We supply growers with crop-protection equipment, and birds soon learn to ignore fixed scarers. We need a battery-powered quadcopter drone, styled as a bird of prey, that flies over a field and drives flocks off.

1. Sixty a year. Parts and labour should stay near 3,500 euros each, and any tooling must pay for itself within the first year's sixty.
2. From the ground and from the side it must read as a hunting raptor.
3. It hovers for 0.4 hours with a quarter of the charge left, on no more than 470 W. Our truck chargers are for 22.2 V packs.
4. One person carries it: at most 5.5 kg ready to fly. Full thrust is at least twice the weight, for gusts.
5. At most 1.4 m across the rotor tips in flight. With the propellers off it goes into a truck box 750 mm square and 250 mm high.
6. It plays bird calls at 100 dB or more at 1 m.
7. A flashing light of at least 2,000 cd and the pilot's live camera point the same way. They aim 50 degrees to either side, and from 15 degrees above the horizon to 80 below.
8. It works in showers and dust, from light frost to 40 °C.
9. It survives a level landing at 1.5 m/s on stubble.
10. The motors can be cut off by radio and by a control on the aircraft, neither relying on the flight computer.

We are a small equipment builder with our own assembly bench. Our suppliers cover castings, composites, machining, moulded and formed plastics, printing, sheet metal, rubber, wire goods and circuit boards.

# The design

**Lift, span and the truck box**

I start from a take-off mass of 4.9 kg, or 48 N, so each of four rotors carries 12 N in hover. Twice the weight means at least 24 N a rotor; I aim for 27 N.

Six rotors would survive a motor failure better. But with 75 mm between discs, the 1.4 m limit allows six discs of 417 mm, 0.82 m² in all, against four of 536 mm, 0.90 m². Four give more area with two fewer motors, controllers and arms to pay for.

Disc area matters because of the 470 W. With 19 inch propellers the area is 0.73 m² and the ideal hover power is about 250 W. With 15 inch it rises by 19/15 to about 320 W, and real losses would carry that past the limit. So I take 19 inch propellers on a 790 mm motor diagonal: about 1,270 mm over the tips, and about 75 mm between neighbouring discs.

Folding arms would pack smaller, but with the propellers off the rigid frame is 636 mm square and 191 mm high. It fits the box, so I save four hinges and their play.

A 12 Ah pack holds 266 Wh. Three quarters of that at 470 W lasts 0.42 hours. A 10 Ah pack gives about 0.38 hours even after allowing for its lower weight, so it fails.

The motors are bought outrunners of 380 rpm/V, which give 0.025 N m an ampere. The propeller asks 0.25 N m in hover and 0.54 N m at 5,000 rpm; the motor gives 0.4 continuously and 0.6 at its peak. Its own bearings carry the thrust. The 40 A controllers see about 22 A.

**Arms that stay out of tune with the rotors**

Each arm is a 20 x 18 mm woven carbon tube, held to 86 mm from the centre. At 27 N, with a 309 mm lever, it bends 1.4 mm and sees 31 MPa. With about 0.47 kg on its end it swings at some 32 Hz, well under the rotors' 57 Hz in hover. A stiffer tube looks better on paper, but 20 x 16 at 120 GPa would put the arm at 55 Hz, right on the hover speed. The rotors pass through the arm's 32 Hz as they run up, so the shaking there has to be measured and the run-up set to suit.

The tubes lie in milled aluminium clamp halves between two 2 mm aluminium plates, 30 mm apart. Thrust puts 8.8 N m about each clamp's middle, or 183 N on each bolt of a pair 24 mm from the next pair. Pins set each tube's roll and length, and phenolic plugs keep it round under the clamps. Carbon laminate plates would be lighter. Aluminium is cheap to laser-cut in dozens, and the upper plate also takes 5 W from the video transmitter.

**Heat in the pods, rain outside**

The speed controllers could sit in the hub, but then their heat goes into the covered bay and three phase wires run down every arm. I put each in its pod, against a 3 mm aluminium ceiling under the motor, with ribbed sides in the rotor's wash. Only two supply wires, a signal lead and a light lead then pass the 12 mm bore of the plugs. The pod is milled: at 240 a year a casting die would not pay, and plastic would not carry the heat. Its cover closes on a gasket and carries no wires.

**The hawk, and where water goes**

The canopy has a hooked beak, brows, folded wings and an overhanging tail. A mould for those undercuts would take a large share of the first year's budget, so it is printed from PA12 powder and painted, as is the wall round the hub. The other PA12 pieces are printed too. A drip edge laps over the wall, and a bulkhead at the neck shuts the electronics off from the open head. Air enters through the lower plate and leaves under the tail.

The legs are nylon blades, about 34 x 8 mm at the knee. An outward 100 N at the foot, 88 mm lower, gives about 25 MPa there. Aluminium legs would be tougher, but each leg holds a foil aerial, which metal would shield. The battery hangs under a bent aluminium tray, where straps release it quickly.

**Aiming light and camera together**

A fixed lamp would make the pilot turn and tip the whole aircraft. Instead one head carries camera and lamp on two direct-drive gimbal motors with hollow shafts, hung under the hawk's head on four silicone dampers. The stops stand at 70 degrees either side, 30 up and 100 down, and the controller stays 10 degrees short of each. Reaching 120 degrees a second in a tenth of a second asks under 0.003 N m of either motor, against 0.03 continuous. A 40 g brass weight, 16 mm behind the tilt axis, balances the head; without it the tilt motor would hold 0.006 N m whenever the head is level.

The lamp is three green LEDs behind 16 degree collimators. The tweeter gives 92 dB at 2.83 V, so at 28 V it should reach 112 dB.

**Wiring and stopping**

An XT90 anti-spark pair is the main switch. Its two leads rise into the hub, where a clamp takes their pull off the solder joints. The power board feeds the arms through four transistor switches. The arming button and a relay in the control receiver lie in series in their gate circuit, so either cuts the motors while the avionics stay live. The gimbal's harness dips below the lower plate before it enters, so water drips off outside.

**Building and opening it**

The power board, lead clamp, tweeter and lower clamp halves go on the lower plate first. The hub wall, tubes, upper clamps, upper plate and tray follow, then legs and pods. The deck arrives with avionics and gimbal already on it, then the canopy. Battery and propellers come last. For service, four screws from below free the canopy.

**Check against the brief**

- Cost: not costed; parts and labour have to be priced against 3,500 euros. Printing, laser-cut flat sheet, and bought motors, tubes and propellers serve it. No piece needs a mould or die of ours.
- Raptor look: head, wings and tail are drawn. Whether they read from the ground, beside arms and battery, and work on birds is to be tested.
- Endurance and power: 0.42 hours at 470 W by sum, against 0.4, on a 22.2 V pack. The hover power has no margin and is to be tested, in hot air too, as is the pack's charge in frost.
- Mass: 4.9 kg, an estimate, against 5.5 kg; met if the scales agree.
- Thrust: 108 N against 48 N, 2.2 times where twice is asked, and about 2.1 in air at 40 °C; to be confirmed on a stand.
- Size: met, at about 1,270 mm over the tips against 1,400, and 636 x 636 x 191 mm with the propellers off against 750 x 750 x 250.
- Sound: 112 dB by sum, against 100; to be tested with real calls, as a tweeter is weaker on low notes.
- Light: about 3,000 cd estimated against 2,000, and less on a hot day, when the LEDs run hotter. To be tested.
- Aim: the angles are met in level hover, with 60 degrees either side, 20 up and 90 down in use for the 50, 15 and 80 asked. Missed in faster flight: more than 5 degrees nose-down, it no longer reaches 15 degrees above the horizon. The upper tilt stop must rise to suit the steepest nose-down flight; that angle, the head's room and its view past the beak have to be worked out. Turned 15 degrees up and over about 20 to the side, camera and lamp look through a front rotor's disc, and near the end of the pan a front motor stands in the way; a clearer place for the head has to be worked out.
- Weather: seals, laps and drains are provided, but the bay's air is not filtered. To be tested, with the speed controllers' heat at 40 °C.
- Landing: I estimate about 2 m/s on four feet, against 1.5; to be tested. The legs are thin and unsprung, and a landing on one foot is worse and has to be worked out. The battery hangs low, with its straps 20.5 mm off the ground, so ordinary stubble will reach it, and can touch the lamp head too. That gives low weight and a fast change, but a pierced cell can burn, so a 1 mm glass-epoxy guard is taped under every battery, inside the straps. At 130 MPa in shear, a 4 mm stalk needs about 1.6 kN to punch through it, over 30 times the aircraft's weight. How far a hard stalk dents the cells behind it is to be tested, and the battery's sides stay bare. This stays open until the buyer tells us the stubble's height; longer legs or a guard round the sides must follow from it.
- Stops: met by radio, missed on the aircraft. The relay opens on command only, so a receiver fed through the flight controller could not cut the motors if that supply failed. The receiver therefore has its own 5 V regulator on the power board; if that one fails, the radio still loses its cut, so the receiver needs a back-up supply. The button cuts the motors by itself, but cannot be reached safely while they turn. It is at the rear, and a hand reaching it passes close to the two rear discs, so the rotors must be stopped by radio first. The button must move to a stiff, detachable tail boom that ends behind both discs; its length and weight have to be worked out.

**Rotors round the button, nose down in flight**

The model that follows does not yet have the tail boom, the higher tilt stop, the clearer place for the head or the receiver's back-up supply. All four must be made before its release, as must the longer legs or side guard that the stubble calls for. Each 100 g added costs about 14 W in hover, and must be saved elsewhere to hold 470 W. So must the battery guard's 20 g, which cost about 3 W.

design.py (build123d, millimetres) builds the pieces and their assembly, and ends with product, the parts list, where each made piece names the folder of its shop programs. Its other words: bodies: what moves as one, the first standing still; joins: how the copies of a body hold; joints: a tree, each at 0 in the pose drawn; stops: copies that meet at the end of a range; cables: drawn only; order: each copy with the way it comes from, and how far; show: about six seconds of the product at work; in_place: wound, tied or threaded where it sits; yearly: how many are made in a year; spec: the ratings, loads, sizes and flows of such a product; drives: what moves each axis; balances: it walks, flies, swims or balances. Part 1 of 3:

FILE: design.py
"""Raptor-headed quadcopter that scares birds off crops. Beak toward -x, feet on z = 0."""
import functools
import math

from build123d import *


# ---- Screw holes
M3, M3_CLOSE, M3_CLEAR, M3_INSERT = 3, 3.2, 3.4, 4
M25, M25_CLEAR, M25_INSERT = 2.5, 2.9, 3.5
INSERT_L, SMALL_INSERT_L = 6, 4

# ---- Layout. Arms: front right, rear right, rear left, front left
ARM_ANGLES = (135, 45, 315, 225)
BLADE_ANGLES = (199, 271, 251, 253)
SPINS = (1, -1, 1, -1)  # 1: anticlockwise from above
MOTOR_R, CLAMP_R, LEG_R, FOOT_R = 395, 70, 123, 169
ARM_Z, DIHEDRAL = 115, 1.5
TUBE_D, TUBE_BORE, TUBE_START = 20, 18, 52
SPLIT = 0.5  # each half of a clamp stops this far short of the tube's axis
CLAMP_BOLT_Y = 14
PLUG_L, ROOT_PLUG_L, PLUG_BORE, PLUG_LIP, PLUG_LIP_D, PLUG_D = 30, 84, 12, 1, 19.4, TUBE_BORE - 0.15  # bonded in
# Pins of ISO 2338 set each tube's roll and length, and pod and leg on it
PIN_D, PIN_PLAY, DOWEL_L, ROOT_KEY_L, POD_KEY_L, LEG_KEY_D, LEG_KEY_L, KEY_DEPTH = 3, 0.05, 6, 10, 8, 4, 16, 3
ROOT_KEY_X, DOWEL_X, LEG_KEY_X, POD_KEY_X = -10, 4, 2, -54
PIN_SEAT_D = PIN_D - 0.02  # reamed for a press fit in clamps and pods
TUBE_END_GAP = 0.5  # between the plug's lip and the pod's wall, filled with silicone

# ---- Hub
PLATE_T = 2
CLAMP_L, CLAMP_H, CLAMP_WAIST, CLAMP_LUG, CLAMP_FILLET = 32, 15, 24, 8, 3.5
CLAMP_BOLT_X = (CLAMP_L - CLAMP_LUG) / 2
LOWER_Z, UPPER_Z = ARM_Z - CLAMP_H, ARM_Z + CLAMP_H  # the plates' inner faces
UNDER_Z, TOP_Z = LOWER_Z - PLATE_T, UPPER_Z + PLATE_T  # their outer faces
SEAM_Z, WALL = 133, 2
HUB_W, HUB_REAR, NECK_X, BREAST_X = 78, 104, -108, -84
PLAN = [(NECK_X, 35), (-86, 55), (-63, HUB_W), (72, HUB_W), (HUB_REAR, 52)]  # half of the seam's outline
FOOTPRINT = [(BREAST_X, 35), (-81, 55), (-60, HUB_W - 2), (70, HUB_W - 2), (HUB_REAR - 4, 50)]  # and of the shell's foot
PLAN_R = 10
SLEEVE_D, SLEEVE_FROM, SLEEVE_TO = 27, 95, 111
COLUMN_D, COLUMN_Y, COLUMN_X = 8, 70, 34
CANOPY_SCREWS = [(i * COLUMN_X, j * COLUMN_Y) for i in (-1, 1) for j in (-1, 1)]
SHELL_SCREWS = [(0, COLUMN_Y), (0, -COLUMN_Y)]
BUTTON_D, BUTTON_Y, BUTTON_Z = 7, -22, 117
SKIRT_T, SKIRT_DROP, SKIRT_RISE, SHELL_PLAY = 1.2, 2.5, 4, 0.4  # the canopy's drip edge laps over the shell
UPSTAND_W, NOTCH_Y, AERIAL_NOTCH = 52, 12, (4, 2.5)  # the neck's wall under the deck, and the aerial leads' way out

# ---- Canopy. Rows: x; rim height and half width; hem of the wing or cheek (half width, height);
# shoulder or brow (half width, height); crown; sharpness of the two creases
CANOPY = [(-193, 156, 4, 6, 159, 5, 164, 166, 0), (-184, 152, 9, 12, 158, 12, 169, 174, 0.3),
          (-172, 151, 15, 19, 158, 19, 175, 180, 0.6), (-155, 151, 23, 26, 158, 24, 178, 186, 0.5),
          (-135, 145, 29, 31, 156, 26, 180, 190, 0.2), (-110, 132, 35, 37, 152, 29, 179, 191, 0),
          (-86, 131, 55, 51, 150, 34, 177, 190, 0), (-63, 131, 76, 66, 149, 42, 175, 188, 0.4),
          (-40, 131, 78, 72, 148, 49, 174, 186, 0.9), (20, 131, 78, 75, 143, 55, 168, 181, 1),
          (68, 131, 78, 76, 139, 57, 167, 176, 1), (104, 131, 53, 57, 140, 57, 169, 172, 1),
          (142, 131, 44, 47, 141, 55, 172, 166, 1)]
CANOPY_SECTIONS, THROAT_X = 36, -162
TAIL = [(SEAM_Z - 3, 101, 102), (180, 122, 152)]  # height; x of the transom in the middle and at the wings
TAIL_W = 62
BEAK = [(-168, 159, 0, 7, 15), (-182, 159, 0, 8.5, 13), (-194, 158, 10, 7, 9), (-203, 156, 35, 5.5, 6),
        (-208, 152, 62, 4, 4), (-211, 147, 82, 2.8, 2.8), (-212, 142, 92, 1.3, 1.3)]  # x, z, droop, half height, half width
SOCKET_AT, SOCKET_SIZE, SOCKET_TURN = (-168, 24, 167), (19, 8, 6), (0, -12, 20)
EYE_AT, EYE_D = (-163, 17.5, 167), 10
NOSTRIL_AT, NOSTRIL_D = (-192, 8.5, 162), 3.5
FEATHERS = [(-18, 168, 36, -9), (-14, 163, 40, -9), (-12, 158, 36, -8), (26, 163, 36, -3), (29, 158, 38, -4), (30, 153, 40, -5),
            (70, 162, 40, 1), (73, 157, 40, 0), (75, 152, 38, -1), (74, 147, 34, -2)]  # blind grooves: x, z, length, slope
FEATHER_W, BOSS_H = 1.6, 9
GRILLE_Z, GRILLE_W = (143, 149, 155), 50  # air outlet in the tail

# ---- Legs
LEG_W, LEG_T, KNEE_T, LEG_LEAN, SOLE_T = 30, 6, 8, 23, 3
SADDLE_L, SADDLE_W, SADDLE_H, LEG_NECK, LEG_CAP_EAR = 22, 36, 13, 27, 5
SCREW_FLANGE = (6.9, 0.7)  # ISO 7380-2, M3
LONG_AERIAL, SHORT_AERIAL, AERIAL_T, AERIAL_Z, AERIAL_RECESS = (79, 10), (35, 9), 0.3, 82, 0.4  # foil dipoles inside the legs

# ---- Pod, from the point where the motor's axis meets the tube's; +x is outboard
POD_R, POD_W, POD_TOP, POD_BOTTOM = 38, 58, 14, -10
POD_WALL, POD_DECK, POD_CORNER = 3, 3, 4
COLLAR_L, COLLAR_W, COLLAR_FILLET, COLLAR_H, POD_EDGE = 29, 36, 5.5, 13, 0.8
COLLAR_X = -POD_R - COLLAR_L
COLLAR_SCREWS = [(COLLAR_X + dx, j * CLAMP_BOLT_Y) for dx in (9, 17) for j in (-1, 1)]
COLLAR_TAP, CAP_GAP = 8.5, 0.5
COVER_SCREWS = [(x, j * 21.5) for x in (-30.5, 18) for j in (-1, 1)]
COVER_BOSS_R, COVER_TAP, CAVITY_R = 4, 7.5, 3.5
VENT_X, VENT_Z, VENT_L, VENT_H, VENT_DEPTH, VENT_R = -5, 1, 55, 16, 0.6, 2.5
RIB_COUNT, RIB_PITCH, RIB_GAP, RIB_H, RIB_DEPTH = 13, 4, 2, 14, 1.9
LENS_X, LENS_Z, LENS_T, LENS_PLAY, LENS_PROUD, LENS_NOTCH = 26, 0, 8, 0.7, 0.6, (3, 25)  # silicone fills the play
LENS_SEAM_Y, LENS_SEAM_D = 18, 1.2
GASKET_T, GASKET_GAP, GASKET_PLAY, COVER_T = 1, 0.8, 0.3, 1.7
FIN_COUNT, FIN_PITCH, FIN_T, FIN_H, FIN_X, FIN_L = 7, 5, 1.5, 2, -7, 50
BREATHER_X, BREATHER_D, BREATHER_L, BREATHER_HOLE = 24, 3, 11, 3.1
SEALING_WASHER = (6, 2.7, 0.5)
SEAL_SQUEEZE, SUPPLY_AT, LEAD_AT, PHASE_R = 0.25, (2.2, -2), (1.4, 2.6), 2.4  # wire seals and the wires' places in them
SEAL_FLANGE, SEAL_RECESS = (12.4, 1.25), (13, 1)  # the motor squeezes the phase seal's flange by a fifth
COVER_Z, COVER_EDGE = POD_BOTTOM - GASKET_GAP - COVER_T, 1
ESC, ESC_X, PAD_T, ESC_EAR, ESC_SCREW_Y = (36, 22, 8), 2, 0.5, (7, 1.6), 17.5
CEILING_Z = POD_TOP - POD_DECK
ESC_Z = CEILING_Z - PAD_T - ESC[2]
LEDGE_Z, LEDGE_W, LEDGE_Y, LEDGE_TAP = 6, 8, 13, 5.2  # the speed controller's seats
BULLET_D, BULLET_SLEEVE_D, BULLET_L, BULLET_PIN_L, BULLET_PITCH, BULLET_X, BULLET_Z = 3.5, 5, 10, 6, 6, 9, -0.5
NAV_BOARD, SMALL_BOARD_T, LED_FEED = (32, 11), 1, -10
BEAD_W, BEAD_H, BEAD_L, BEAD_Y = 4, 10, 22, 4  # thermal adhesive behind the nav board

# ---- Motor, a bought unit, in the pod's frame
BASE_D, BASE_H, BASE_FLOOR, BASE_WALL, BASE_EDGE, FOOT_D, FOOT_H = 74, 7.5, 1.5, 2, 1, 48, 2.5
BASE_VENTS, BASE_VENT_R, BASE_VENT_D, LEAD_COVER_W = 10, 29.5, 10.5, 16
SPIGOT_D, SPIGOT_H, SPIGOT_SEAT_H, SPIGOT_PLAY = 20, 1.5, 1.8, 0.1
MOTOR_PCD, MOTOR_SCREW_AT, LEAD_R, LEAD_D = 40, 45, 27, 10
STATOR_BORE, STATOR_D, STATOR_Z, STATOR_H, STATOR_YOKE_D, STATOR_SEAT_D, SLOTS = 26, 64, 27, 6, 42, 29, 24
SHAFT_D, HUB_TOP, PILOT_D, PILOT_H, LEAD_IN = 6, 38.5, 4, 4, 0.3
BELL_D, BELL_BORE, BELL_Z, BELL_FLOOR, BELL_ROOF, BELL_TOP, BELL_RIM_D, BELL_EDGE = 76, 69, 22, 39, 41.5, 44, 66, 1
BELL_GROOVES, GROOVE_W, GROOVE_DEPTH = (28, 35), 1, 0.5
NOTCHES, NOTCH_W, NOTCH_DEPTH = 24, 4, 2
WINDOWS, WINDOW_D, WINDOW_R = 6, 15, 23.5
SEAT_D, SEAT_Z = 28, 45
MAGNET, MAGNET_Z, POLES = (2, 5.5, 8), 26, 28
TAP_RUN_OUT = 1.5  # a blind hole is drilled this much deeper than its thread

# ---- Propeller, 19 x 6.2 inch. Rows: radius, chord, blade angle, thickness, lead, rise
PROP_HUB_D, PROP_HUB_H, PROP_SCREWS_APART, PROP_PLATE_D, PROP_PLATE_T = 26, 6, 18, 26, 2
BLADE = [(8, 15, 0, 5, 0, 3), (20, 15, 10, 4.4, 0, 3), (36, 26, 19, 4.2, 2, 6), (60, 42, 22, 4, 3, 9), (84, 41, 18, 3.6, 2, 8),
         (120, 35, 13, 2.9, 1, 7), (170, 26, 9, 2.1, 0, 8), (214, 18, 7, 1.5, -1, 9), (233, 13, 6, 1.1, -2, 10), (241, 6, 6, 0.7, -5, 10)]

# ---- Battery and tray
BATTERY, BATTERY_X = (140, 76, 54), -9
TRAY_T, TRAY_BEND, TRAY_Z, TRAY_W, TRAY_REAR, TRAY_FLANGE = 1.5, 1.5, 80, 92, 63, 58
TRAY_SIDE, TRAY_GAP, TRAY_GAP_DROP, STOP_W, STOP_BOTTOM = 42, 14, 1, 66, 24
STOP_SLOT, STOP_SLOT_Y, STOP_SLOT_Z = (20, 4), 16, 52
BATTERY_PAD_T, PAD_SQUEEZE, STOP_PAD_T = 4, 1, 3  # the straps draw the battery into its pad
BATTERY_Z = TRAY_Z - BATTERY_PAD_T + PAD_SQUEEZE - BATTERY[2]
GUARD_T, GUARD_NOTCH = 1, (27, 7)  # the notches let the straps round the battery's edges; the rear pair runs out at the end
GUARD_Z = BATTERY_Z - GUARD_T
STOP_X = BATTERY_X - BATTERY[0] / 2 - STOP_PAD_T
TRAY_EDGE, TRAY_CORNER = TRAY_W / 2 - TRAY_T - TRAY_BEND - 0.5, 3
TRAY_FLOOR = [(STOP_X + 3, STOP_W / 2), (STOP_X + 8, TRAY_EDGE), (TRAY_REAR - 2, TRAY_EDGE), (TRAY_REAR, TRAY_EDGE - 2)]
STRAP_W, STRAP_T, STRAP_X = 20, 1.5, (-57, 48)
XT90, XT90_AT, XT90_DROP = (22, 21, 11), (58, -54, 45), 43  # one half; the pair's middle; how steeply it hangs
XT90_PITCH, XT90_ROLL, BALANCE_AT = 11, 140, (75, -30, 44)
MAIN_WIRE_D, ARM_WIRE_D, LEAD_WIRE_D, GIMBAL_WIRE_D, COAX_D = 5, 3.5, 2, 1.6, 1.2  # 10 and 14 AWG silicone wire, multi-core leads, aerial leads

# ---- Deck and avionics
POST_L, POST_D = 16, 6
DECK_Z, DECK_W, DECK_REAR, TONGUE_W = TOP_Z + POST_L, 76, 72, 40
DECK_TOP = DECK_Z + PLATE_T
DECK_POSTS = [(x, j * 24) for x in (-62, 62) for j in (-1, 1)]
DAMPER_GAP, DAMPER_HOLE, DAMPER_D, DAMPER_LIP = 13, 6, 12, (8.5, 1.5)
LOW_DAMPER_GAP, TAPE_T = 8, 1  # they leave the flight controller 4 mm to the canopy
CONTROLLER_X, CONTROLLER_PLATE, CONTROLLER_DAMPERS, CONTROLLER = -18, (72, 52), (60, 40), (44, 38, 12)
BOARD, BOARD_T, BOARD_CORNER, BOARD_HOLES, BOARD_POST_L = 68, 1.6, 9, 45, 5
GROMMET_AT, GROMMET_HOLE, GROMMET_RIM, MAIN_WIRES_APART = (0, -55), 17, 2, 5.6
HARNESS_AT, HARNESS_HOLE = (-71, -22), 11
GRIP, GRIP_Y, GRIP_H, GRIP_CAP_H, GRIP_PITCH, GRIP_SQUEEZE = (32, 7.5), -40, 12, 5, 9, 0.5  # clamp of the main leads
GRIP_SCREWS = [(i * 12, GRIP_Y) for i in (-1, 1)]
TWEETER_X, TWEETER_D, TWEETER_MOUTH, TWEETER_H, TWEETER_BACK_D, TWEETER_EARS, TWEETER_EAR_T = 73, 44, 40, 22, 30, 52, 2
RANGER_AT, RANGER = (86, 37), (14, 14, 9)
VIDEO, VIDEO_Y = (44, 22, 10), 50
RECEIVER_X, RECEIVER = -92, (30, 38, 2)
RECEIVER_POSTS = [(RECEIVER_X, j * 14) for j in (-1, 1)]
RADIO, RADIO_X, LINK, LINK_X = (24, 40, 8), 41, (12, 22, 5), 63
PLAYER, PLAYER_X, SERVO_BOARD, SERVO_X = (34, 36, 10), 53, (30, 30, 7), -51
UPPER_PLAN = [(-74, 51), (-51, 74), (-43, 74), (-40, 63), (40, 63), (43, 74), (51, 74), (74, 51)]
WINDOW = BOARD + 2  # all plugs of the power board are reached through it
# Solder holes and sockets of the power board: battery, each arm's supply and light, the outlets, and the stop loop
MAIN_PADS, MAIN_PAD_D = [(-6, -26), (6, -26)], 3.75
XT30, XT30_PITCH, XT30_HOLE, XT30_SLEEVE = (5.2, 10.2, 14), 5, 1.8, (4.2, 4)  # a mated pair, upright
QUARTERS = ((-1, 1), (1, 1), (1, -1), (-1, -1))
ARM_SOCKETS, LIGHT_SOCKETS = [(i * 29.5, j * 5.9) for i, j in QUARTERS], [(i * 15.5, j * 29.5) for i, j in QUARTERS]
OUTLETS = {"avionics": (0, 29), "gimbal": (-9, 21), "sound": (9, 21), "video": (0, 21), "stop": (29.5, -15.4)}

# ---- Gimbal, from the point where its axes cross
GIMBAL_X, TILT_Z = -137, 76
GIMBAL_DAMPERS, DAMPER_EDGE = (32, 28), 6.5
GIMBAL_PLATE_Z = DECK_Z - DAMPER_GAP - PLATE_T
BUSH_HOLE, BUSH_D = 7, 6.7
GM_D, GM_H, GM_BASE_H, GM_BORE, GM_PCD, GM_TAP = 28, 15, 5, 5, 18, 4  # hollow-shaft gimbal motor
YOKE_T, CHEEK_Y = 5, -29
YOKE_TOP = GIMBAL_PLATE_Z - GM_H - TILT_Z
CHEEK = [(-14, YOKE_TOP), (3, YOKE_TOP), (17, 19), (17, 3), (6, -21), (-14, -14)]
CHEEK_COVER_D, CHEEK_COVER_T, CHEEK_EDGE = 24.5, 0.8, 1
HEAD_W, HEAD_H, HEAD_NOSE, HEAD_TAIL, HEAD_CROWN_R, HEAD_CHIN_R, HEAD_WALL = 48, 40, -28, 7, 13, 7, 1.6
LAMP_Z, LAMP_T, LAMP_END, LAMP_WALL, LAMP_PLAY = -12, 10, -17, 3, 0.6  # silicone fills the play
LAMP_SEAMS = (-22, -27)
LAMP_BOARD, LAMP_BOARD_X, LAMP_BOARD_Z, LED_PITCH, OPTIC_D, OPTIC_L = (34, 16), -36, -8.5, 10.5, 10, 6
LED_Z, LAMP_FEED, LAMP_FEED_PITCH, LAMP_WIRE_D = LAMP_Z + LAMP_T / 2, (6, -5), 3.6, 1
CAMERA, CAMERA_X, CAMERA_Z, CAMERA_LENS_D = (8, 14, 12), -41, 7, 8
HEAD_SCREWS, HEAD_SCREW_Y, HEAD_BOSS_D = {-1: (-22, 5), 1: (16, 0)}, 21, 7  # by the side that they go in from
HEAD_MOTOR_WALL, LAP, LAP_PLAY, DRAIN_D, DRAINS = 2.5, (1, 2), 0.3, 2.5, (-42, -10)
WEIGHT_D, WEIGHT_L = 18, 19  # brings the head's centre of mass on to the tilt axis
PAN_STOP, TILT_STOPS = 70, (-100, 30)
PAN_PIN_R, PAN_LUG_D, PAN_LUG_H = 18, 5, 8  # a screw in the plate, and the two lugs that meet it
NUB_X, NUB_Y, NUB_D, FIN_ROOT = -11.5, (4, 10), 5, 4  # the tilt stop under the yoke, and the head's fin


def turned(point, degrees):
    """A point of the plan, turned about the origin."""
    c, s = math.cos(math.radians(degrees)), math.sin(math.radians(degrees))
    return point[0] * c - point[1] * s, point[0] * s + point[1] * c


def corners(size, x=0):
    """The four corners of a rectangle whose middle lies at x."""
    return [(x + i * size[0] / 2, j * size[1] / 2) for i in (-1, 1) for j in (-1, 1)]


def whole(half):
    """An outline from its +y half."""
    return [(x, -y) for x, y in half] + half[::-1]


ON_FLOOR = (Align.CENTER, Align.CENTER, Align.MIN)
HANGING = (Align.CENTER, Align.CENTER, Align.MAX)
CLAMP_HOLES = corners((2 * CLAMP_BOLT_X, 2 * CLAMP_BOLT_Y))
CLAMP_BOLTS = [turned((CLAMP_R + x, y), a) for a in ARM_ANGLES for x, y in CLAMP_HOLES]
TRAY_BOLTS = [(x, y) for x, y in CLAMP_BOLTS if abs(x) < TRAY_SIDE]
BOARD_SCREWS = corners((BOARD_HOLES, BOARD_HOLES))
MOTOR_SCREWS = [turned((MOTOR_PCD / 2, 0), MOTOR_SCREW_AT + 90 * k) for k in range(4)]
GM_SCREWS = [turned((GM_PCD / 2, 0), 60 + 120 * k) for k in range(3)]
PROP_SCREWS = [(0, j * PROP_SCREWS_APART / 2) for j in (-1, 1)]
TWEETER_SCREWS = [(TWEETER_X, j * TWEETER_EARS / 2) for j in (-1, 1)]
LEG_SCREWS = corners((SADDLE_L / 2, 2 * CLAMP_BOLT_Y))
PHASES = [turned((-PHASE_R, 0), 120 * k) for k in range(3)]
BASE_HOLES = [turned((-BASE_VENT_R, 0), 360 * k / BASE_VENTS) for k in range(1, BASE_VENTS)]
BELL_WINDOWS = [turned((WINDOW_R, 0), 360 * k / WINDOWS) for k in range(WINDOWS)]
ESC_SCREWS = [(0, j * ESC_SCREW_Y) for j in (-1, 1)]
CLAMP_PINS = [(ROOT_KEY_X, 0), (DOWEL_X, 0)]
TUBE_L = MOTOR_R - POD_R - TUBE_START - PLUG_LIP - TUBE_END_GAP
# Along the tube, from its inner end: the end of the root key's slot, and the holes for the keys of leg and pod
ROOT_KEY_AT = CLAMP_R + ROOT_KEY_X - TUBE_START - (TUBE_D - KEY_DEPTH) / 2 * math.tan(math.radians(DIHEDRAL))
LEG_KEY_AT, POD_KEY_AT = LEG_R + LEG_KEY_X - TUBE_START, MOTOR_R + POD_KEY_X - TUBE_START
# The nub meets the head's crown when it looks up, and the fin on its tail when it looks down
NUB_Z = ((HEAD_H + NUB_D) / 2 - NUB_X * math.sin(math.radians(TILT_STOPS[1]))) / math.cos(math.radians(TILT_STOPS[1]))
FIN_TIP = turned((NUB_X, NUB_Z), TILT_STOPS[0])
PAN_LUGS = [turned((-PAN_PIN_R, 0), side * (PAN_STOP + 2 * math.degrees(math.asin((M3 + PAN_LUG_D) / 4 / PAN_PIN_R)))) for side in (-1, 1)]


def add_holes(points, d, z, depth):
    """Holes along z that start at z and run depth (negative: downward), in the part being built."""
    with Locations(*[(x, y, z) for x, y in points]):
        Cylinder(d / 2, abs(depth), align=ON_FLOOR if depth > 0 else HANGING, mode=Mode.SUBTRACT)


def add_blind_threads(points, d, pitch, z, depth):
    """Tapped holes that run upward from z, with the pilot hole's end above the thread."""
    add_holes(points, d, z, depth)
    add_holes(points, d - pitch, z, depth + TAP_RUN_OUT)


def add_tube_seat(length, x=0, tilt=0, play=0):
    """Room for the arm tube along x, in the part being built."""
    with Locations((x, 0, 0)):
        Cylinder(TUBE_D / 2 + play, length, rotation=(0, 90 - tilt, 0), mode=Mode.SUBTRACT)


def add_key_hole(z, d, side=1):
    """A pin's hole through one wall of a tube or plug that stands along z, in the part being built."""
    with Locations((0, 0, z)):
        Cylinder((d + PIN_PLAY) / 2, TUBE_D, rotation=(0, 90 * side, 0), align=ON_FLOOR, mode=Mode.SUBTRACT)


def add_root_keyways():
    """The slot that slides over the root key and stops on it, and the hole for the leg's key."""
    add_key_hole(ROOT_KEY_AT, PIN_D)
    with Locations((0, 0, ROOT_KEY_AT)):
        Box(TUBE_D, PIN_D + PIN_PLAY, TUBE_D, align=(Align.MIN, Align.CENTER, Align.MAX), mode=Mode.SUBTRACT)
    add_key_hole(LEG_KEY_AT, LEG_KEY_D)


def revolved(profile):
    """A round body about z, from (diameter, z) corners."""
    with BuildPart() as part:
        with BuildSketch(Plane.XZ):
            Polygon(*[(d / 2, z) for d, z in profile], align=None)
        revolve(axis=Axis.Z)
    return part.part


def flat(sketch, thickness):
    """A piece cut from sheet, lying on z = 0."""
    with BuildPart() as part:
        extrude(sketch.sketch, thickness, dir=(0, 0, 1))
    return part.part


# ================================================================ body
def even(rows, count):
    """Rows at even steps of x, on curves that pass through the given ones and never overshoot them."""
    rates = [[(v - u) / (b[0] - a[0]) for u, v in zip(a, b)] for a, b in zip(rows, rows[1:])]
    slopes = [rates[0], *([2 * p * q / (p + q) if p * q > 0 else 0 for p, q in zip(a, b)] for a, b in zip(rates, rates[1:])), rates[-1]]
    out = []
    for i in range(count):
        x = rows[0][0] + (rows[-1][0] - rows[0][0]) * i / (count - 1)
        k = min(sum(r[0] <= x for r in rows) - 1, len(rows) - 2)
        h = rows[k + 1][0] - rows[k][0]
        t = (x - rows[k][0]) / h
        out.append([(1 + 2 * t) * (1 - t) ** 2 * a + t * (1 - t) ** 2 * h * p + t * t * (3 - 2 * t) * b + t * t * (t - 1) * h * q
                    for a, b, p, q in zip(rows[k], rows[k + 1], slopes[k], slopes[k + 1])])
    return out


def canopy_section(x, rim_z, rim_w, hem_w, hem_z, shoulder_w, shoulder_z, crown_z, crease):
    """Rim, hem, shoulder and crown, joined by curves that meet smoothly or in a crease."""
    rim, hem, shoulder, crown = Vector(x, rim_w, rim_z), Vector(x, hem_w, hem_z), Vector(x, shoulder_w, shoulder_z), Vector(x, 0, crown_z)
    skirt, flank, back = (hem - rim).normalized(), (shoulder - hem).normalized(), (crown - shoulder).normalized()
    blend = lambda own, other: (own * (1 + crease) + other * (1 - crease)).normalized()
    curve = lambda a, leave, arrive, b: [a, a + leave * (b - a).length / 3, b - arrive * (b - a).length / 3, b]
    sides = [curve(rim, skirt, blend(skirt, flank), hem), curve(hem, blend(flank, skirt), blend(flank, back), shoulder)]
    top = curve(shoulder, blend(back, flank), Vector(0, -1, 0), crown)
    other = lambda points: [Vector(p.X, -p.Y, p.Z) for p in points[::-1]]
    over = Edge.make_spline([shoulder, crown, *other([shoulder])], [top[1] - top[0], other(top)[3] - other(top)[2]])
    return Wire([*(Edge.make_bezier(*c) for c in sides), over, *(Edge.make_bezier(*other(c)) for c in sides[::-1]), Edge.make_line(*other([rim]), rim)])


@functools.cache
def canopy_body(wall=0):
    """The canopy's outer body; with a wall, the room in it, open below."""
    rows = even(CANOPY, CANOPY_SECTIONS)
    if wall:
        inner = []
        for before, row, after in zip(rows, rows[1:], rows[2:]):
            inset = [wall * math.hypot(1, (b - a) / (after[0] - before[0])) for a, b in zip(before, after)]
            brow = max(0, (GIMBAL_X - row[0]) / 3)  # stock behind the eye sockets
            x, rim_z, rim_w, hem_w, hem_z, shoulder_w, shoulder_z, crown_z, crease = row
            inner.append((x, rim_z - wall, rim_w - inset[2] * 1.1, hem_w - inset[3] * 1.1 - brow * 0.8, hem_z - 0.3 * wall,
                          shoulder_w - inset[5] * 0.8 - brow * 1.5, shoulder_z - inset[6] * 0.9, crown_z - inset[7], crease))
        rows = [row for row in inner if row[0] > THROAT_X - 5]
    return Solid.make_loft([canopy_section(*row) for row in rows])


def behind_tail(shift):
    """All that lies behind the hollow, overhanging transom."""
    with BuildPart() as part:
        for z, middle, wing in TAIL:
            with BuildSketch(Plane.XY.offset(z)):
                with BuildLine():
                    arc = ThreePointArc((wing + shift, -TAIL_W), (middle + shift, 0), (wing + shift, TAIL_W))
                    Polyline(arc @ 1, (wing + shift + 5, 2 * TAIL_W), (220, 2 * TAIL_W), (220, -2 * TAIL_W), (wing + shift + 5, -2 * TAIL_W), arc @ 0)
                make_face()
        loft(ruled=True)
    return part.part


def drip_edge():
    """Skirt round the seam, which locates the canopy and sheds its water outside the shell."""
    outline = plan(PLAN, -SHELL_PLAY - SKIRT_T)
    with BuildPart() as part:
        loft([Pos(0, 0, SEAM_Z - SKIRT_DROP) * outline, Pos(0, 0, SEAM_Z + SKIRT_T) * outline, Pos(0, 0, SEAM_Z + SKIRT_RISE) * plan(PLAN, 2 * WALL)], ruled=True)
        extrude(Pos(0, 0, SEAM_Z) * plan(PLAN, -SHELL_PLAY), SKIRT_DROP, dir=(0, 0, -1), mode=Mode.SUBTRACT)
        split(bisect_by=Plane.YZ.offset(NECK_X + 2 * WALL))
    return part.part


def make_canopy():
    """Hawk's head, back and folded wings in one closed shell; a bulkhead shuts the bay off from the open head."""
    with BuildPart() as part:
        add(canopy_body())
        add(behind_tail(0), mode=Mode.SUBTRACT)
        split(bisect_by=Plane.XY.offset(SEAM_Z))
        for x, z, droop, half_height, half_width in BEAK:
            way = turned((-1, 0), droop)
            with BuildSketch(Plane((x, 0, z), x_dir=(0, 1, 0), z_dir=(way[0], 0, way[1]))):
                Ellipse(half_width * 1.01, half_height)
        loft()
        socket = scale(Rot(0, 90, 0) * Sphere(1, mode=Mode.PRIVATE), SOCKET_SIZE, mode=Mode.PRIVATE)
        for side in (-1, 1):
            at = lambda p: (p[0], side * p[1], p[2])
            add(Pos(at(SOCKET_AT)) * Rot(0, 0, side * SOCKET_TURN[2]) * Rot(0, SOCKET_TURN[1], 0) * socket, mode=Mode.SUBTRACT)
            with Locations(at(EYE_AT)):
                Sphere(EYE_D / 2)
            with Locations(at(NOSTRIL_AT)):
                Sphere(NOSTRIL_D / 2, mode=Mode.SUBTRACT)
        with BuildSketch(Plane.XZ):
            for x, z, length, slope in FEATHERS:
                with Locations((x, z)):
                    SlotOverall(length, FEATHER_W, rotation=slope)
        add(extrude(amount=HUB_W + 5, both=True, mode=Mode.PRIVATE) - canopy_body(WALL / 2), mode=Mode.SUBTRACT)
        add(drip_edge())
        add(canopy_body(WALL) - behind_tail(-1.5 * WALL), mode=Mode.SUBTRACT)
        with BuildSketch(Plane.YZ.offset(NECK_X - SHELL_PLAY)):
            with Locations((0, SEAM_Z + SHELL_PLAY)):
                Rectangle(2 * HUB_W, HUB_W, align=(Align.CENTER, Align.MIN))
                Rectangle(TONGUE_W + 4 * SHELL_PLAY, DECK_TOP + SHELL_PLAY - SEAM_Z, align=(Align.CENTER, Align.MIN), mode=Mode.SUBTRACT)
        add(extrude(amount=-WALL, mode=Mode.PRIVATE) & canopy_body(WALL / 2))
        with BuildSketch(Plane.XY.offset(SEAM_Z)):
            with Locations(*CANOPY_SCREWS):
                Circle(COLUMN_D / 2)
            with Locations(*[(x, math.copysign(COLUMN_Y + 3, y)) for x, y in CANOPY_SCREWS]):
                Rectangle(COLUMN_D, 6)
        add(extrude(amount=BOSS_H, mode=Mode.PRIVATE) & canopy_body(WALL / 2))
        add_holes(CANOPY_SCREWS, M3_INSERT, SEAM_Z, INSERT_L + 1.5)
        with BuildSketch(Plane.YZ.offset(HUB_REAR - 5)):
            with Locations(*[(0, z) for z in GRILLE_Z]):
                SlotOverall(GRILLE_W, WALL)
        extrude(amount=30, mode=Mode.SUBTRACT)
    return part.part


def plan(half, inset=0):
    """A rounded outline of the hub."""
    with BuildSketch() as sketch:
        Polygon(*whole(half), align=None)
        if inset:
            offset(amount=-inset, kind=Kind.INTERSECTION)
        fillet(sketch.vertices(), PLAN_R - inset)
    return sketch.sketch


def hub_body(inset=0):
    return loft([Pos(0, 0, LOWER_Z) * plan(FOOTPRINT, inset), Pos(0, 0, SEAM_Z) * plan(PLAN, inset)], ruled=True, mode=Mode.PRIVATE)


def make_hub_shell():
    """Side wall round the hub, with a sleeve for each arm and columns for the screws."""
    with BuildPart() as part:
        add(hub_body())
        for angle in ARM_ANGLES:
            with Locations(on_arm(angle, SLEEVE_FROM) * Rot(0, 90, 0)):
                Cylinder(SLEEVE_D / 2, SLEEVE_TO - SLEEVE_FROM, align=ON_FLOOR)
        with Locations((HUB_REAR, BUTTON_Y, BUTTON_Z)):
            Cylinder(BUTTON_D + 1, 2 * WALL, rotation=(0, -90, 0), align=ON_FLOOR)
        add(hub_body(1.2 * WALL), mode=Mode.SUBTRACT)
        with BuildSketch(Plane.XY.offset(LOWER_Z)):
            with Locations(*CANOPY_SCREWS, *SHELL_SCREWS):
                Circle(COLUMN_D / 2)
            with Locations(*[(x, math.copysign(COLUMN_Y + 2.9, y)) for x, y in CANOPY_SCREWS + SHELL_SCREWS]):
                Rectangle(COLUMN_D, 5.8)
        extrude(amount=SEAM_Z - LOWER_Z)
        with Locations((NECK_X, 0, SEAM_Z)):
            Box(WALL, UPSTAND_W, DECK_Z - SHELL_PLAY - SEAM_Z, align=(Align.MIN, Align.CENTER, Align.MIN))
        add_holes(CANOPY_SCREWS, M3_CLEAR, LOWER_Z, SEAM_Z - LOWER_Z)
        add_holes(SHELL_SCREWS, M3_INSERT, LOWER_Z, INSERT_L + 2)
        for angle in ARM_ANGLES:
            with Locations(on_arm(angle, SLEEVE_FROM - 8) * Rot(0, 90, 0)):
                Cylinder(TUBE_D / 2 + 0.4, SLEEVE_TO - SLEEVE_FROM + 9, align=ON_FLOOR, mode=Mode.SUBTRACT)
        with Locations(*[Rot(0, 0, a) * Pos(SLEEVE_FROM, -i * j * NOTCH_Y, LOWER_Z) for a, (i, j) in zip(ARM_ANGLES, QUARTERS)]):  # they drain the bay too
            Box(CLAMP_L, *AERIAL_NOTCH, align=ON_FLOOR, mode=Mode.SUBTRACT)
        with Locations((HUB_REAR, BUTTON_Y, BUTTON_Z)):
            Cylinder(BUTTON_D / 2 + 0.2, 20, rotation=(0, 90, 0), mode=Mode.SUBTRACT)
        with Locations((HUB_REAR - 2 * WALL, BUTTON_Y, BUTTON_Z)):
            Cylinder(BUTTON_D - 1, 2 * WALL, rotation=(0, -90, 0), align=ON_FLOOR, mode=Mode.SUBTRACT)
        with BuildSketch(Plane.YZ):  # upright seam in the middle of each side
            for side in (-1, 1):
                Polygon((side * (HUB_W - 2.5), LOWER_Z), (side * (HUB_W + 2), LOWER_Z), (side * (HUB_W + 2), SEAM_Z), (side * (HUB_W - 0.5), SEAM_Z), align=None)
        extrude(amount=0.5, both=True, mode=Mode.SUBTRACT)
    return part.part


def on_arm(angle, radius):
    """The frame on an arm's axis, so far out from the middle."""
    return Rot(0, 0, angle) * Pos(CLAMP_R, 0, ARM_Z) * Rot(0, -DIHEDRAL, 0) * Pos(radius - CLAMP_R, 0, 0)


# ================================================================ hub
def pin_holes(way):
    """Where the pins of the lower (1) or upper (-1) clamp halves meet their plate."""
    return [turned((CLAMP_R + way * x, y), a) for a in ARM_ANGLES for x, y in CLAMP_PINS]


def make_lower_plate():
    with BuildSketch() as sketch:
        add(plan(FOOTPRINT))
        with Locations(*CLAMP_BOLTS, *CANOPY_SCREWS, *SHELL_SCREWS, *TWEETER_SCREWS, *BOARD_SCREWS, *GRIP_SCREWS):
            Circle(M3_CLEAR / 2, mode=Mode.SUBTRACT)
        with Locations(*pin_holes(1)):
            Circle(M3_CLOSE / 2, mode=Mode.SUBTRACT)
        with Locations(HARNESS_AT):
            Circle(HARNESS_HOLE / 2, mode=Mode.SUBTRACT)
        with Locations(GROMMET_AT):
            Circle(GROMMET_HOLE / 2, mode=Mode.SUBTRACT)
        with Locations(RANGER_AT):
            Circle(5, mode=Mode.SUBTRACT)
        with Locations((TWEETER_X, 0)):  # sound outlet
            Circle(TWEETER_MOUTH / 2, mode=Mode.SUBTRACT)
        with GridLocations(0, 12, 1, 3):  # air inlets over the tray
            SlotOverall(90, 7, mode=Mode.SUBTRACT)
    return flat(sketch, PLATE_T)


def make_upper_plate():
    with BuildSketch() as sketch:
        Polygon(*whole(UPPER_PLAN), align=None)
        fillet(sketch.vertices(), 3)
        RectangleRounded(WINDOW, WINDOW, 8, mode=Mode.SUBTRACT)
        with Locations((0, -VIDEO_Y)):
            SlotOverall(44, 12, mode=Mode.SUBTRACT)
        with Locations(*CLAMP_BOLTS, *DECK_POSTS):
            Circle(M3_CLEAR / 2, mode=Mode.SUBTRACT)
        with Locations(*pin_holes(-1)):
            Circle(M3_CLOSE / 2, mode=Mode.SUBTRACT)
    return flat(sketch, PLATE_T)


def lugged(length, lugs, x=0):
    """Plan of a clamp half: a waist along the tube, and lugs (from, to) for the screws."""
    with BuildSketch() as sketch:
        with Locations((x, 0)):
            Rectangle(length, CLAMP_WAIST)
        for start, end in lugs:
            with Locations(((start + end) / 2, 0)):
                Rectangle(end - start, 2 * CLAMP_BOLT_Y + CLAMP_LUG)
        ends = lambda v: abs(abs(v.X - x) - length / 2) < 0.01
        fillet([v for v in sketch.vertices() if abs(v.Y) > CLAMP_BOLT_Y], 2.4)
        fillet([v for v in sketch.vertices() if abs(abs(v.Y) - CLAMP_WAIST / 2) < 0.01 and not ends(v)], CLAMP_FILLET)
    return sketch.sketch


def clamp_plan():
    return lugged(CLAMP_L, [(x - CLAMP_LUG / 2, x + CLAMP_LUG / 2) for x in (-CLAMP_BOLT_X, CLAMP_BOLT_X)])


def make_root_clamp():
    """Lower half; turned end over end it is the upper half. Its seat gives the arm its dihedral.
    Its two pins stand unevenly, so that it fits its plate one way only."""
    with BuildPart() as part:
        extrude(Pos(0, 0, -CLAMP_H) * clamp_plan(), CLAMP_H - SPLIT, dir=(0, 0, 1))
        add_tube_seat(2 * CLAMP_L, tilt=DIHEDRAL)
        add_holes(CLAMP_HOLES, M3_CLEAR, 0, -CLAMP_H)
        add_holes(CLAMP_PINS, PIN_SEAT_D, 0, -CLAMP_H)
    return part.part


def sleeve(outside, bore, length):
    with BuildPart() as part:
        Cylinder(outside / 2, length, align=ON_FLOOR)
        add_holes([(0, 0)], bore, 0, length)
    return part.part


def make_board_spacer():
    """Tapped M3: it locks its screw to the plate as a stud, so the board comes off from above."""
    return sleeve(POST_D, M3, BOARD_POST_L)


def make_post():
    """Tapped M3 from end to end."""
    with BuildPart() as part:
        add(sleeve(POST_D, M3, POST_L))
        chamfer([e for e in part.edges().filter_by(GeomType.CIRCLE) if e.radius > M3 / 2 + 0.1], LEAD_IN)
    return part.part


def lead_grip(height):
    """Half of the clamp on the main leads, hanging from the split; its grooves are tighter than the leads."""
    with BuildPart() as part:
        with BuildSketch():
            RectangleRounded(*GRIP, 2)
            with Locations(*[(x, 0) for x, y in GRIP_SCREWS]):
                Circle(M3_CLEAR / 2, mode=Mode.SUBTRACT)
        extrude(amount=-height)
        with BuildSketch(Plane.XZ):
            with GridLocations(GRIP_PITCH, 0, 2, 1):
                Circle((MAIN_WIRE_D - GRIP_SQUEEZE) / 2)
        extrude(amount=GRIP[1], both=True, mode=Mode.SUBTRACT)
        chamfer([e for e in part.edges().filter_by(GeomType.CIRCLE) if abs(abs(e.arc_center.Y) - GRIP[1] / 2) < 0.01], 1)
    return part.part


def make_lead_saddle():
    return lead_grip(GRIP_H)


def make_lead_cap():
    return lead_grip(GRIP_CAP_H)


def make_deck():
    """Carries the avionics; its tongue reaches under the head and carries the gimbal."""
    tip = GIMBAL_X - GIMBAL_DAMPERS[0] / 2 - DAMPER_EDGE
    with BuildSketch() as sketch:
        Polygon(*whole([(tip, TONGUE_W / 2), (-90, TONGUE_W / 2), (-62, DECK_W / 2), (DECK_REAR - 8, DECK_W / 2), (DECK_REAR, DECK_W / 2 - 8)]), align=None)
        fillet(sketch.vertices(), DAMPER_EDGE - 0.5)
        with Locations(*DECK_POSTS, *RECEIVER_POSTS):
            Circle(M3_CLEAR / 2, mode=Mode.SUBTRACT)
        with Locations(*corners(GIMBAL_DAMPERS, GIMBAL_X), *corners(CONTROLLER_DAMPERS, CONTROLLER_X)):
            Circle(DAMPER_HOLE / 2, mode=Mode.SUBTRACT)
        with Locations((CONTROLLER_X, 0)):
            RectangleRounded(44, 56, 8, mode=Mode.SUBTRACT)
        with Locations((GIMBAL_X, 0)):
            Circle(8, mode=Mode.SUBTRACT)
    return flat(sketch, PLATE_T)


def make_controller_plate():
    with BuildSketch() as sketch:
        RectangleRounded(*CONTROLLER_PLATE, 6)
        RectangleRounded(26, 20, 4, mode=Mode.SUBTRACT)
        with Locations(*corners(CONTROLLER_DAMPERS)):
            Circle(DAMPER_HOLE / 2, mode=Mode.SUBTRACT)
    return flat(sketch, PLATE_T)


def make_power_board():
    with BuildSketch() as sketch:
        Rectangle(BOARD, BOARD)
        chamfer(sketch.vertices(), BOARD_CORNER)
        with Locations(*BOARD_SCREWS):
            Circle(M3_CLOSE / 2, mode=Mode.SUBTRACT)
        with Locations(*MAIN_PADS):
            Circle(MAIN_PAD_D / 2, mode=Mode.SUBTRACT)
        with Locations(*ARM_SOCKETS):
            with GridLocations(0, XT30_PITCH, 1, 2):
                Circle(XT30_HOLE / 2, mode=Mode.SUBTRACT)
    return flat(sketch, BOARD_T)


def make_nav_board():
    with BuildSketch() as sketch:
        Rectangle(*NAV_BOARD)
    return flat(sketch, SMALL_BOARD_T)


def make_lamp_board():
    with BuildSketch() as sketch:
        Rectangle(*LAMP_BOARD)
    return flat(sketch, SMALL_BOARD_T)


# ================================================================ battery tray
def tray_floor_holes():
    with BuildSketch() as sketch:
        with Locations(*[(x, j * (BATTERY[1] / 2 + 1)) for x in STRAP_X for j in (-1, 1)]):
            RectangleRounded(STRAP_W + 0.8, 2, 0.3)
        with Locations((-3, 0)):
            with GridLocations(20, 0, 4, 1):
                SlotOverall(56, 12, rotation=90)
    return sketch.sketch


def make_battery_tray():
    """One bent sheet: floor, two sides with flanges for the clamp bolts, and the battery's front stop."""
    outer, side = TRAY_BEND + TRAY_T, TRAY_W / 2
    with BuildPart() as part:
        with BuildSketch(Plane.YZ) as hat:
            half = [(side, TRAY_Z), (side, UNDER_Z - TRAY_T), (TRAY_FLANGE, UNDER_Z - TRAY_T), (TRAY_FLANGE, UNDER_Z),
                    (side - TRAY_T, UNDER_Z), (side - TRAY_T, TRAY_Z + TRAY_T)]
            Polygon(*half, *[(-y, z) for y, z in half[::-1]], align=None)
            for (y, z), radius in zip([half[k] for k in (0, 1, 4, 5)], (outer, TRAY_BEND, outer, TRAY_BEND)):
                fillet([v for v in hat.vertices() if math.dist((abs(v.X), v.Y), (y, z)) < 0.01], radius)
        extrude(amount=TRAY_SIDE, both=True)
        with Locations((0, 0, UNDER_Z - outer - TRAY_GAP_DROP)):
            Box(2 * TRAY_GAP, 3 * TRAY_FLANGE, 10, align=ON_FLOOR, mode=Mode.SUBTRACT)
        with BuildSketch(Plane.XY.offset(TRAY_Z)):
            Polygon(*whole(TRAY_FLOOR), align=None)
        extrude(amount=TRAY_T, dir=(0, 0, 1))
        with BuildSketch(Plane.XZ) as stop:
            inner, back = (STOP_X, TRAY_Z), (STOP_X - TRAY_T, TRAY_Z + TRAY_T)
            Polygon((TRAY_FLOOR[0][0], TRAY_Z), (TRAY_FLOOR[0][0], back[1]), back, (back[0], STOP_BOTTOM), (STOP_X, STOP_BOTTOM), inner, align=None)
            for corner, radius in ((inner, TRAY_BEND), (back, outer)):
                fillet([v for v in stop.vertices() if math.dist((v.X, v.Y), corner) < 0.01], radius)
        extrude(amount=STOP_W / 2, both=True)
        fillet(part.edges().filter_by(Axis.X).group_by(Axis.Z)[0], TRAY_CORNER)
        fillet([e for e in part.edges().filter_by(Axis.Z) if abs(e.center().Y) > TRAY_FLANGE - 0.01], TRAY_CORNER)
        extrude(Pos(0, 0, TRAY_Z) * tray_floor_holes(), TRAY_T, dir=(0, 0, 1), mode=Mode.SUBTRACT)
        with BuildSketch(Plane.YZ.offset(STOP_X)):
            with Locations(*[(j * STOP_SLOT_Y, STOP_SLOT_Z) for j in (-1, 1)]):
                SlotOverall(*STOP_SLOT, rotation=90)
        extrude(amount=-TRAY_T, mode=Mode.SUBTRACT)
        add_holes(TRAY_BOLTS, M3_CLEAR, UNDER_Z, -TRAY_T)
    return part.part


def make_battery_pad():
    with BuildSketch() as sketch:
        RectangleRounded(BATTERY[0] - 10, BATTERY[1] - 6, 5)
    return flat(sketch, BATTERY_PAD_T)


def make_stop_pad():
    with BuildSketch() as sketch:
        RectangleRounded(BATTERY[2] - 6, STOP_W - 4, 5)
        with Locations(*[(BATTERY_Z + BATTERY[2] / 2 - STOP_SLOT_Z, j * STOP_SLOT_Y) for j in (-1, 1)]):
            SlotOverall(STOP_SLOT[0] + 2, STOP_SLOT[1] + 2, mode=Mode.SUBTRACT)
    return flat(sketch, STOP_PAD_T)


def make_battery_guard():
    """Keeps stubble out of the cells; taped under the battery, inside the straps."""
    with BuildSketch() as sketch:
        RectangleRounded(BATTERY[0], BATTERY[1], 3)
        with Locations(*[(x - BATTERY_X, j * BATTERY[1] / 2) for x in STRAP_X for j in (-1, 1)]):
            Rectangle(*GUARD_NOTCH, mode=Mode.SUBTRACT)
    return flat(sketch, GUARD_T)


# ================================================================ arms and legs
def plug(length):
    """Keeps the tube round under a clamp; its lip keeps the wires off the cut edge."""
    return revolved([(PLUG_BORE + 1, -PLUG_LIP), (PLUG_LIP_D, -PLUG_LIP), (PLUG_LIP_D, 0), (PLUG_D, 0), (PLUG_D, length - 1),
                     (PLUG_D - 1, length), (PLUG_BORE, length), (PLUG_BORE, 0.5 - PLUG_LIP)])


def make_tube_plug():
    """Under the pod's collar."""
    with BuildPart() as part:
        add(plug(PLUG_L))
        add_key_hole(TUBE_L - POD_KEY_AT, PIN_D)
    return part.part


def make_root_plug():
    """Runs on from the root clamp to under the leg."""
    with BuildPart() as part:
        add(plug(ROOT_PLUG_L))
        add_root_keyways()
    return part.part


def on_blade(side, height):
    """The point of a leg's outer (1) or inner (-1) face at a height, as x and z about the tube's axis."""
    half = (LEG_T + (KNEE_T - LEG_T) * height / (ARM_Z - LEG_NECK)) / 2 / math.cos(math.radians(LEG_LEAN))
    point = (on_arm(0, LEG_R).inverse() * Pos(FOOT_R - math.tan(math.radians(LEG_LEAN)) * height + side * half, 0, height)).position
    return point.X, point.Z


def aerial_seat():
    """The floor of the recess in a leg's inner face: x runs down the blade, z out of it."""
    top, foot = (Vector(x, 0, z) for x, z in (on_blade(-1, AERIAL_Z), on_blade(-1, 0)))
    return Plane(top, x_dir=foot - top, z_dir=Vector(0, 1, 0).cross(foot - top)).offset(-AERIAL_RECESS)


def make_leg():
    """A tapered blade that leans outward from a saddle under the arm; 100 N at the foot gives 25 MPa at the knee."""
    knees = [on_blade(1, ARM_Z - LEG_NECK + 5), on_blade(-1, ARM_Z - LEG_NECK)]
    with BuildPart() as part:
        with BuildSketch(Plane.XZ) as side:
            Polygon((-SADDLE_L / 2, -SPLIT), (SADDLE_L / 2, -SPLIT), (SADDLE_L / 2, -SADDLE_H), knees[0], on_blade(1, SOLE_T), on_blade(-1, SOLE_T),
                    knees[1], (-SADDLE_L / 2, -SADDLE_H), align=None)
            fillet([v for v in side.vertices() if min(math.dist((v.X, v.Y), k) for k in knees) < 0.01], 14)
        extrude(amount=SADDLE_W / 2, both=True)
        with BuildSketch(Plane.YZ):
            half_front = [(SADDLE_W / 2, 0), (SADDLE_W / 2, -SADDLE_H), (LEG_W / 2, -2 * LEG_NECK), (LEG_W / 2, -2 * ARM_Z)]
            Polygon(*half_front, *[(-y, z) for y, z in half_front[::-1]], align=None)
        extrude(amount=ARM_Z, both=True, mode=Mode.INTERSECT)
        add_tube_seat(2 * SADDLE_L)
        add_holes(LEG_SCREWS, M3_INSERT, -SPLIT, -INSERT_L - 2)
        add_holes([(LEG_KEY_X, 0)], LEG_KEY_D, 0, KEY_DEPTH - TUBE_D / 2 - LEG_KEY_L)
        with BuildSketch(aerial_seat()):
            with Locations((LONG_AERIAL[0] / 2, 0)):
                RectangleRounded(LONG_AERIAL[0] + 1, LONG_AERIAL[1] + 1, 0.5)
        extrude(amount=2 * AERIAL_RECESS, mode=Mode.SUBTRACT)
    return part.part


def make_leg_cap():
    with BuildPart() as part:
        Cylinder(SADDLE_H - 0.5, SADDLE_L, rotation=(0, 90, 0))
        Box(SADDLE_L, SADDLE_W, SPLIT + LEG_CAP_EAR, align=ON_FLOOR)
        split(bisect_by=Plane.XY.offset(SPLIT))
        fillet(part.edges().filter_by(Axis.Z), 2)
        add_tube_seat(2 * SADDLE_L)
        add_holes(LEG_SCREWS, M3_CLEAR, 0, SADDLE_H)
        add_holes(LEG_SCREWS, SCREW_FLANGE[0] + 0.5, SPLIT + LEG_CAP_EAR, SADDLE_H)
    return part.part


def make_sole():
    with BuildSketch() as sketch:
        RectangleRounded(LEG_T + 0.6, LEG_W, 1)
    return flat(sketch, SOLE_T)


# ================================================================ pod
def pod_plan(inset=0):
    """Straight sides, and an outer end that is round about the motor."""
    with BuildSketch() as sketch:
        Circle(POD_R)
        Rectangle(POD_R, POD_W, align=(Align.MAX, Align.CENTER))
        Rectangle(3 * POD_R, POD_W, mode=Mode.INTERSECT)
        fillet([v for v in sketch.vertices() if abs(v.Y) > POD_W / 2 - 0.01], POD_CORNER)
        if inset:
            offset(amount=-inset)
    return sketch.sketch


def housing_plan():
    with BuildSketch() as sketch:
        add(pod_plan())
        with Locations((COLLAR_X, 0)):
            Rectangle(COLLAR_L + 1, COLLAR_W, align=(Align.MIN, Align.CENTER))
        fillet([v for v in sketch.vertices() if abs(abs(v.Y) - COLLAR_W / 2) < 0.01 and v.X > COLLAR_X + 1], COLLAR_FILLET)
        fillet(sketch.vertices().group_by(Axis.X)[0], 2)
    return sketch.sketch

def cavity_plan(ledges=False):
    with BuildSketch() as sketch:
        add(pod_plan(POD_WALL))
        for x, y in COVER_SCREWS:
            i, j = math.copysign(1, x), math.copysign(1, y)
            with Locations((x + i * (15 - COVER_BOSS_R), y + j * (15 - COVER_BOSS_R))):
                Rectangle(30, 30, mode=Mode.SUBTRACT)
        if ledges:
            with Locations(*[(x, math.copysign(LEDGE_Y + POD_R / 2, y)) for x, y in ESC_SCREWS]):
                Rectangle(LEDGE_W, POD_R, mode=Mode.SUBTRACT)
        fillet([v for v in sketch.vertices() if abs(v.Y) > 1], CAVITY_R)
    return sketch.sketch


def make_pod_housing():
    """Motor seat, upper half of the collar, and a closed room whose ceiling and ribs cool the speed controller."""
    with BuildPart() as part:
        extrude(Pos(0, 0, POD_BOTTOM) * housing_plan(), POD_TOP - POD_BOTTOM, dir=(0, 0, 1))
        chamfer(part.edges().group_by(Axis.Z)[-1], POD_EDGE)
        with Locations((-POD_R, 0, SPLIT)):
            Box(2 * COLLAR_L, 2 * POD_W, POD_W, align=(Align.MAX, Align.CENTER, Align.MAX), mode=Mode.SUBTRACT)
        extrude(Pos(0, 0, POD_BOTTOM) * cavity_plan(), LEDGE_Z - POD_BOTTOM, dir=(0, 0, 1), mode=Mode.SUBTRACT)
        extrude(Pos(0, 0, LEDGE_Z) * cavity_plan(ledges=True), CEILING_Z - LEDGE_Z, dir=(0, 0, 1), mode=Mode.SUBTRACT)
        add_tube_seat(2 * COLLAR_L, x=COLLAR_X)
        with Locations((-POD_R, 0, 0)):
            Cylinder(PLUG_BORE / 2, 3 * POD_WALL, rotation=(0, 90, 0), mode=Mode.SUBTRACT)
        add_holes([(POD_KEY_X, 0)], PIN_SEAT_D, 0, POD_TOP)
        add_holes([(0, 0)], SPIGOT_D, POD_TOP, -SPIGOT_SEAT_H)
        add_holes(MOTOR_SCREWS, M3_CLEAR, POD_TOP, -POD_DECK)
        add_holes([(-LEAD_R, 0)], LEAD_D, POD_TOP, -POD_DECK)
        add_holes([(-LEAD_R, 0)], SEAL_RECESS[0], POD_TOP, -SEAL_RECESS[1])
        add_blind_threads(COLLAR_SCREWS, M3, 0.5, SPLIT, COLLAR_TAP)
        add_blind_threads(COVER_SCREWS, M25, 0.45, POD_BOTTOM, COVER_TAP)
        add_blind_threads(ESC_SCREWS, M25, 0.45, LEDGE_Z, LEDGE_TAP)
        with Locations((LENS_X, 0, LENS_Z)):
            Box(POD_R, POD_W, LENS_T + LENS_PLAY, align=(Align.MIN, Align.CENTER, Align.MIN), mode=Mode.SUBTRACT)
        for side in (-1, 1):  # ribbed cooling panels
            wall = Plane((VENT_X, side * POD_W / 2, VENT_Z), x_dir=(1, 0, 0), z_dir=(0, -side, 0))
            with BuildSketch(wall):
                RectangleRounded(VENT_L, VENT_H, VENT_R)
            extrude(amount=VENT_DEPTH, mode=Mode.SUBTRACT)
            with BuildSketch(wall):
                with GridLocations(RIB_PITCH, 0, RIB_COUNT, 1):
                    SlotOverall(RIB_H, RIB_GAP, rotation=90)
            extrude(amount=RIB_DEPTH, mode=Mode.SUBTRACT)
    return part.part


def cap_plan():
    xs = [x for x, y in COLLAR_SCREWS]
    return lugged(COLLAR_L - CAP_GAP, [(min(xs) - CLAMP_LUG / 2, max(xs) + CLAMP_LUG / 2)], COLLAR_X + (COLLAR_L - CAP_GAP) / 2)


def make_pod_cap():
    with BuildPart() as part:
        extrude(Pos(0, 0, -COLLAR_H) * cap_plan(), COLLAR_H - SPLIT, dir=(0, 0, 1))
        add_tube_seat(3 * COLLAR_L, x=COLLAR_X)
        add_holes(COLLAR_SCREWS, M3_CLEAR, 0, -COLLAR_H)
    return part.part


def make_pod_cover():
    """Carries no wires, and comes off by itself. Its land meets the housing and limits the gasket's squeeze."""
    with BuildPart() as part:
        extrude(Pos(0, 0, COVER_Z) * pod_plan(), COVER_T, dir=(0, 0, 1))
        chamfer(part.edges().group_by(Axis.Z)[0], COVER_EDGE)
        extrude(Pos(0, 0, COVER_Z + COVER_T) * pod_plan(POD_WALL + GASKET_PLAY), GASKET_GAP, dir=(0, 0, 1))
        with Locations((FIN_X, 0, COVER_Z)):
            with GridLocations(0, FIN_PITCH, 1, FIN_COUNT):
                Box(FIN_L, FIN_T, FIN_H, align=HANGING)
        add_holes(COVER_SCREWS, M25_CLEAR, POD_BOTTOM, COVER_Z - POD_BOTTOM)
        add_holes([(BREATHER_X, 0)], BREATHER_HOLE, POD_BOTTOM, COVER_Z - POD_BOTTOM)
    return part.part


def make_pod_gasket():
    with BuildSketch() as sketch:
        add(pod_plan())
        add(pod_plan(POD_WALL), mode=Mode.SUBTRACT)
    return flat(sketch, GASKET_T)


def make_nav_lens():
    """Opal band in the pod's outer end, with a notch for the LEDs."""
    with BuildSketch() as sketch:
        Circle(POD_R + LENS_PROUD)
        with Locations((LENS_X, 0)):
            Rectangle(POD_R, POD_W - 2, align=(Align.MIN, Align.CENTER), mode=Mode.INTERSECT)
            RectangleRounded(2 * LENS_NOTCH[0], LENS_NOTCH[1], 1, mode=Mode.SUBTRACT)
        with Locations(*[(math.sqrt((POD_R + LENS_PROUD) ** 2 - LENS_SEAM_Y ** 2), j * LENS_SEAM_Y) for j in (-1, 1)]):
            Circle(LENS_SEAM_D / 2, mode=Mode.SUBTRACT)
    return flat(sketch, LENS_T)


def make_prop_plate():
    with BuildSketch() as sketch:
        Circle(PROP_PLATE_D / 2)
        Circle(PILOT_D / 2, mode=Mode.SUBTRACT)
        with Locations(*PROP_SCREWS):
            Circle(M3_CLEAR / 2, mode=Mode.SUBTRACT)
    return flat(sketch, PROP_PLATE_T)


# ================================================================ gimbal
def make_gimbal_plate():
    with BuildSketch() as sketch:
        RectangleRounded(*(size + 2 * DAMPER_EDGE for size in GIMBAL_DAMPERS), DAMPER_EDGE)
        Circle(BUSH_HOLE / 2, mode=Mode.SUBTRACT)
        with Locations(*corners(GIMBAL_DAMPERS)):
            Circle(DAMPER_HOLE / 2, mode=Mode.SUBTRACT)
        with Locations(*GM_SCREWS):
            Circle(M25_CLEAR / 2, mode=Mode.SUBTRACT)
        with Locations((-PAN_PIN_R, 0)):
            Circle(M3_CLOSE / 2, mode=Mode.SUBTRACT)
    return flat(sketch, PLATE_T)
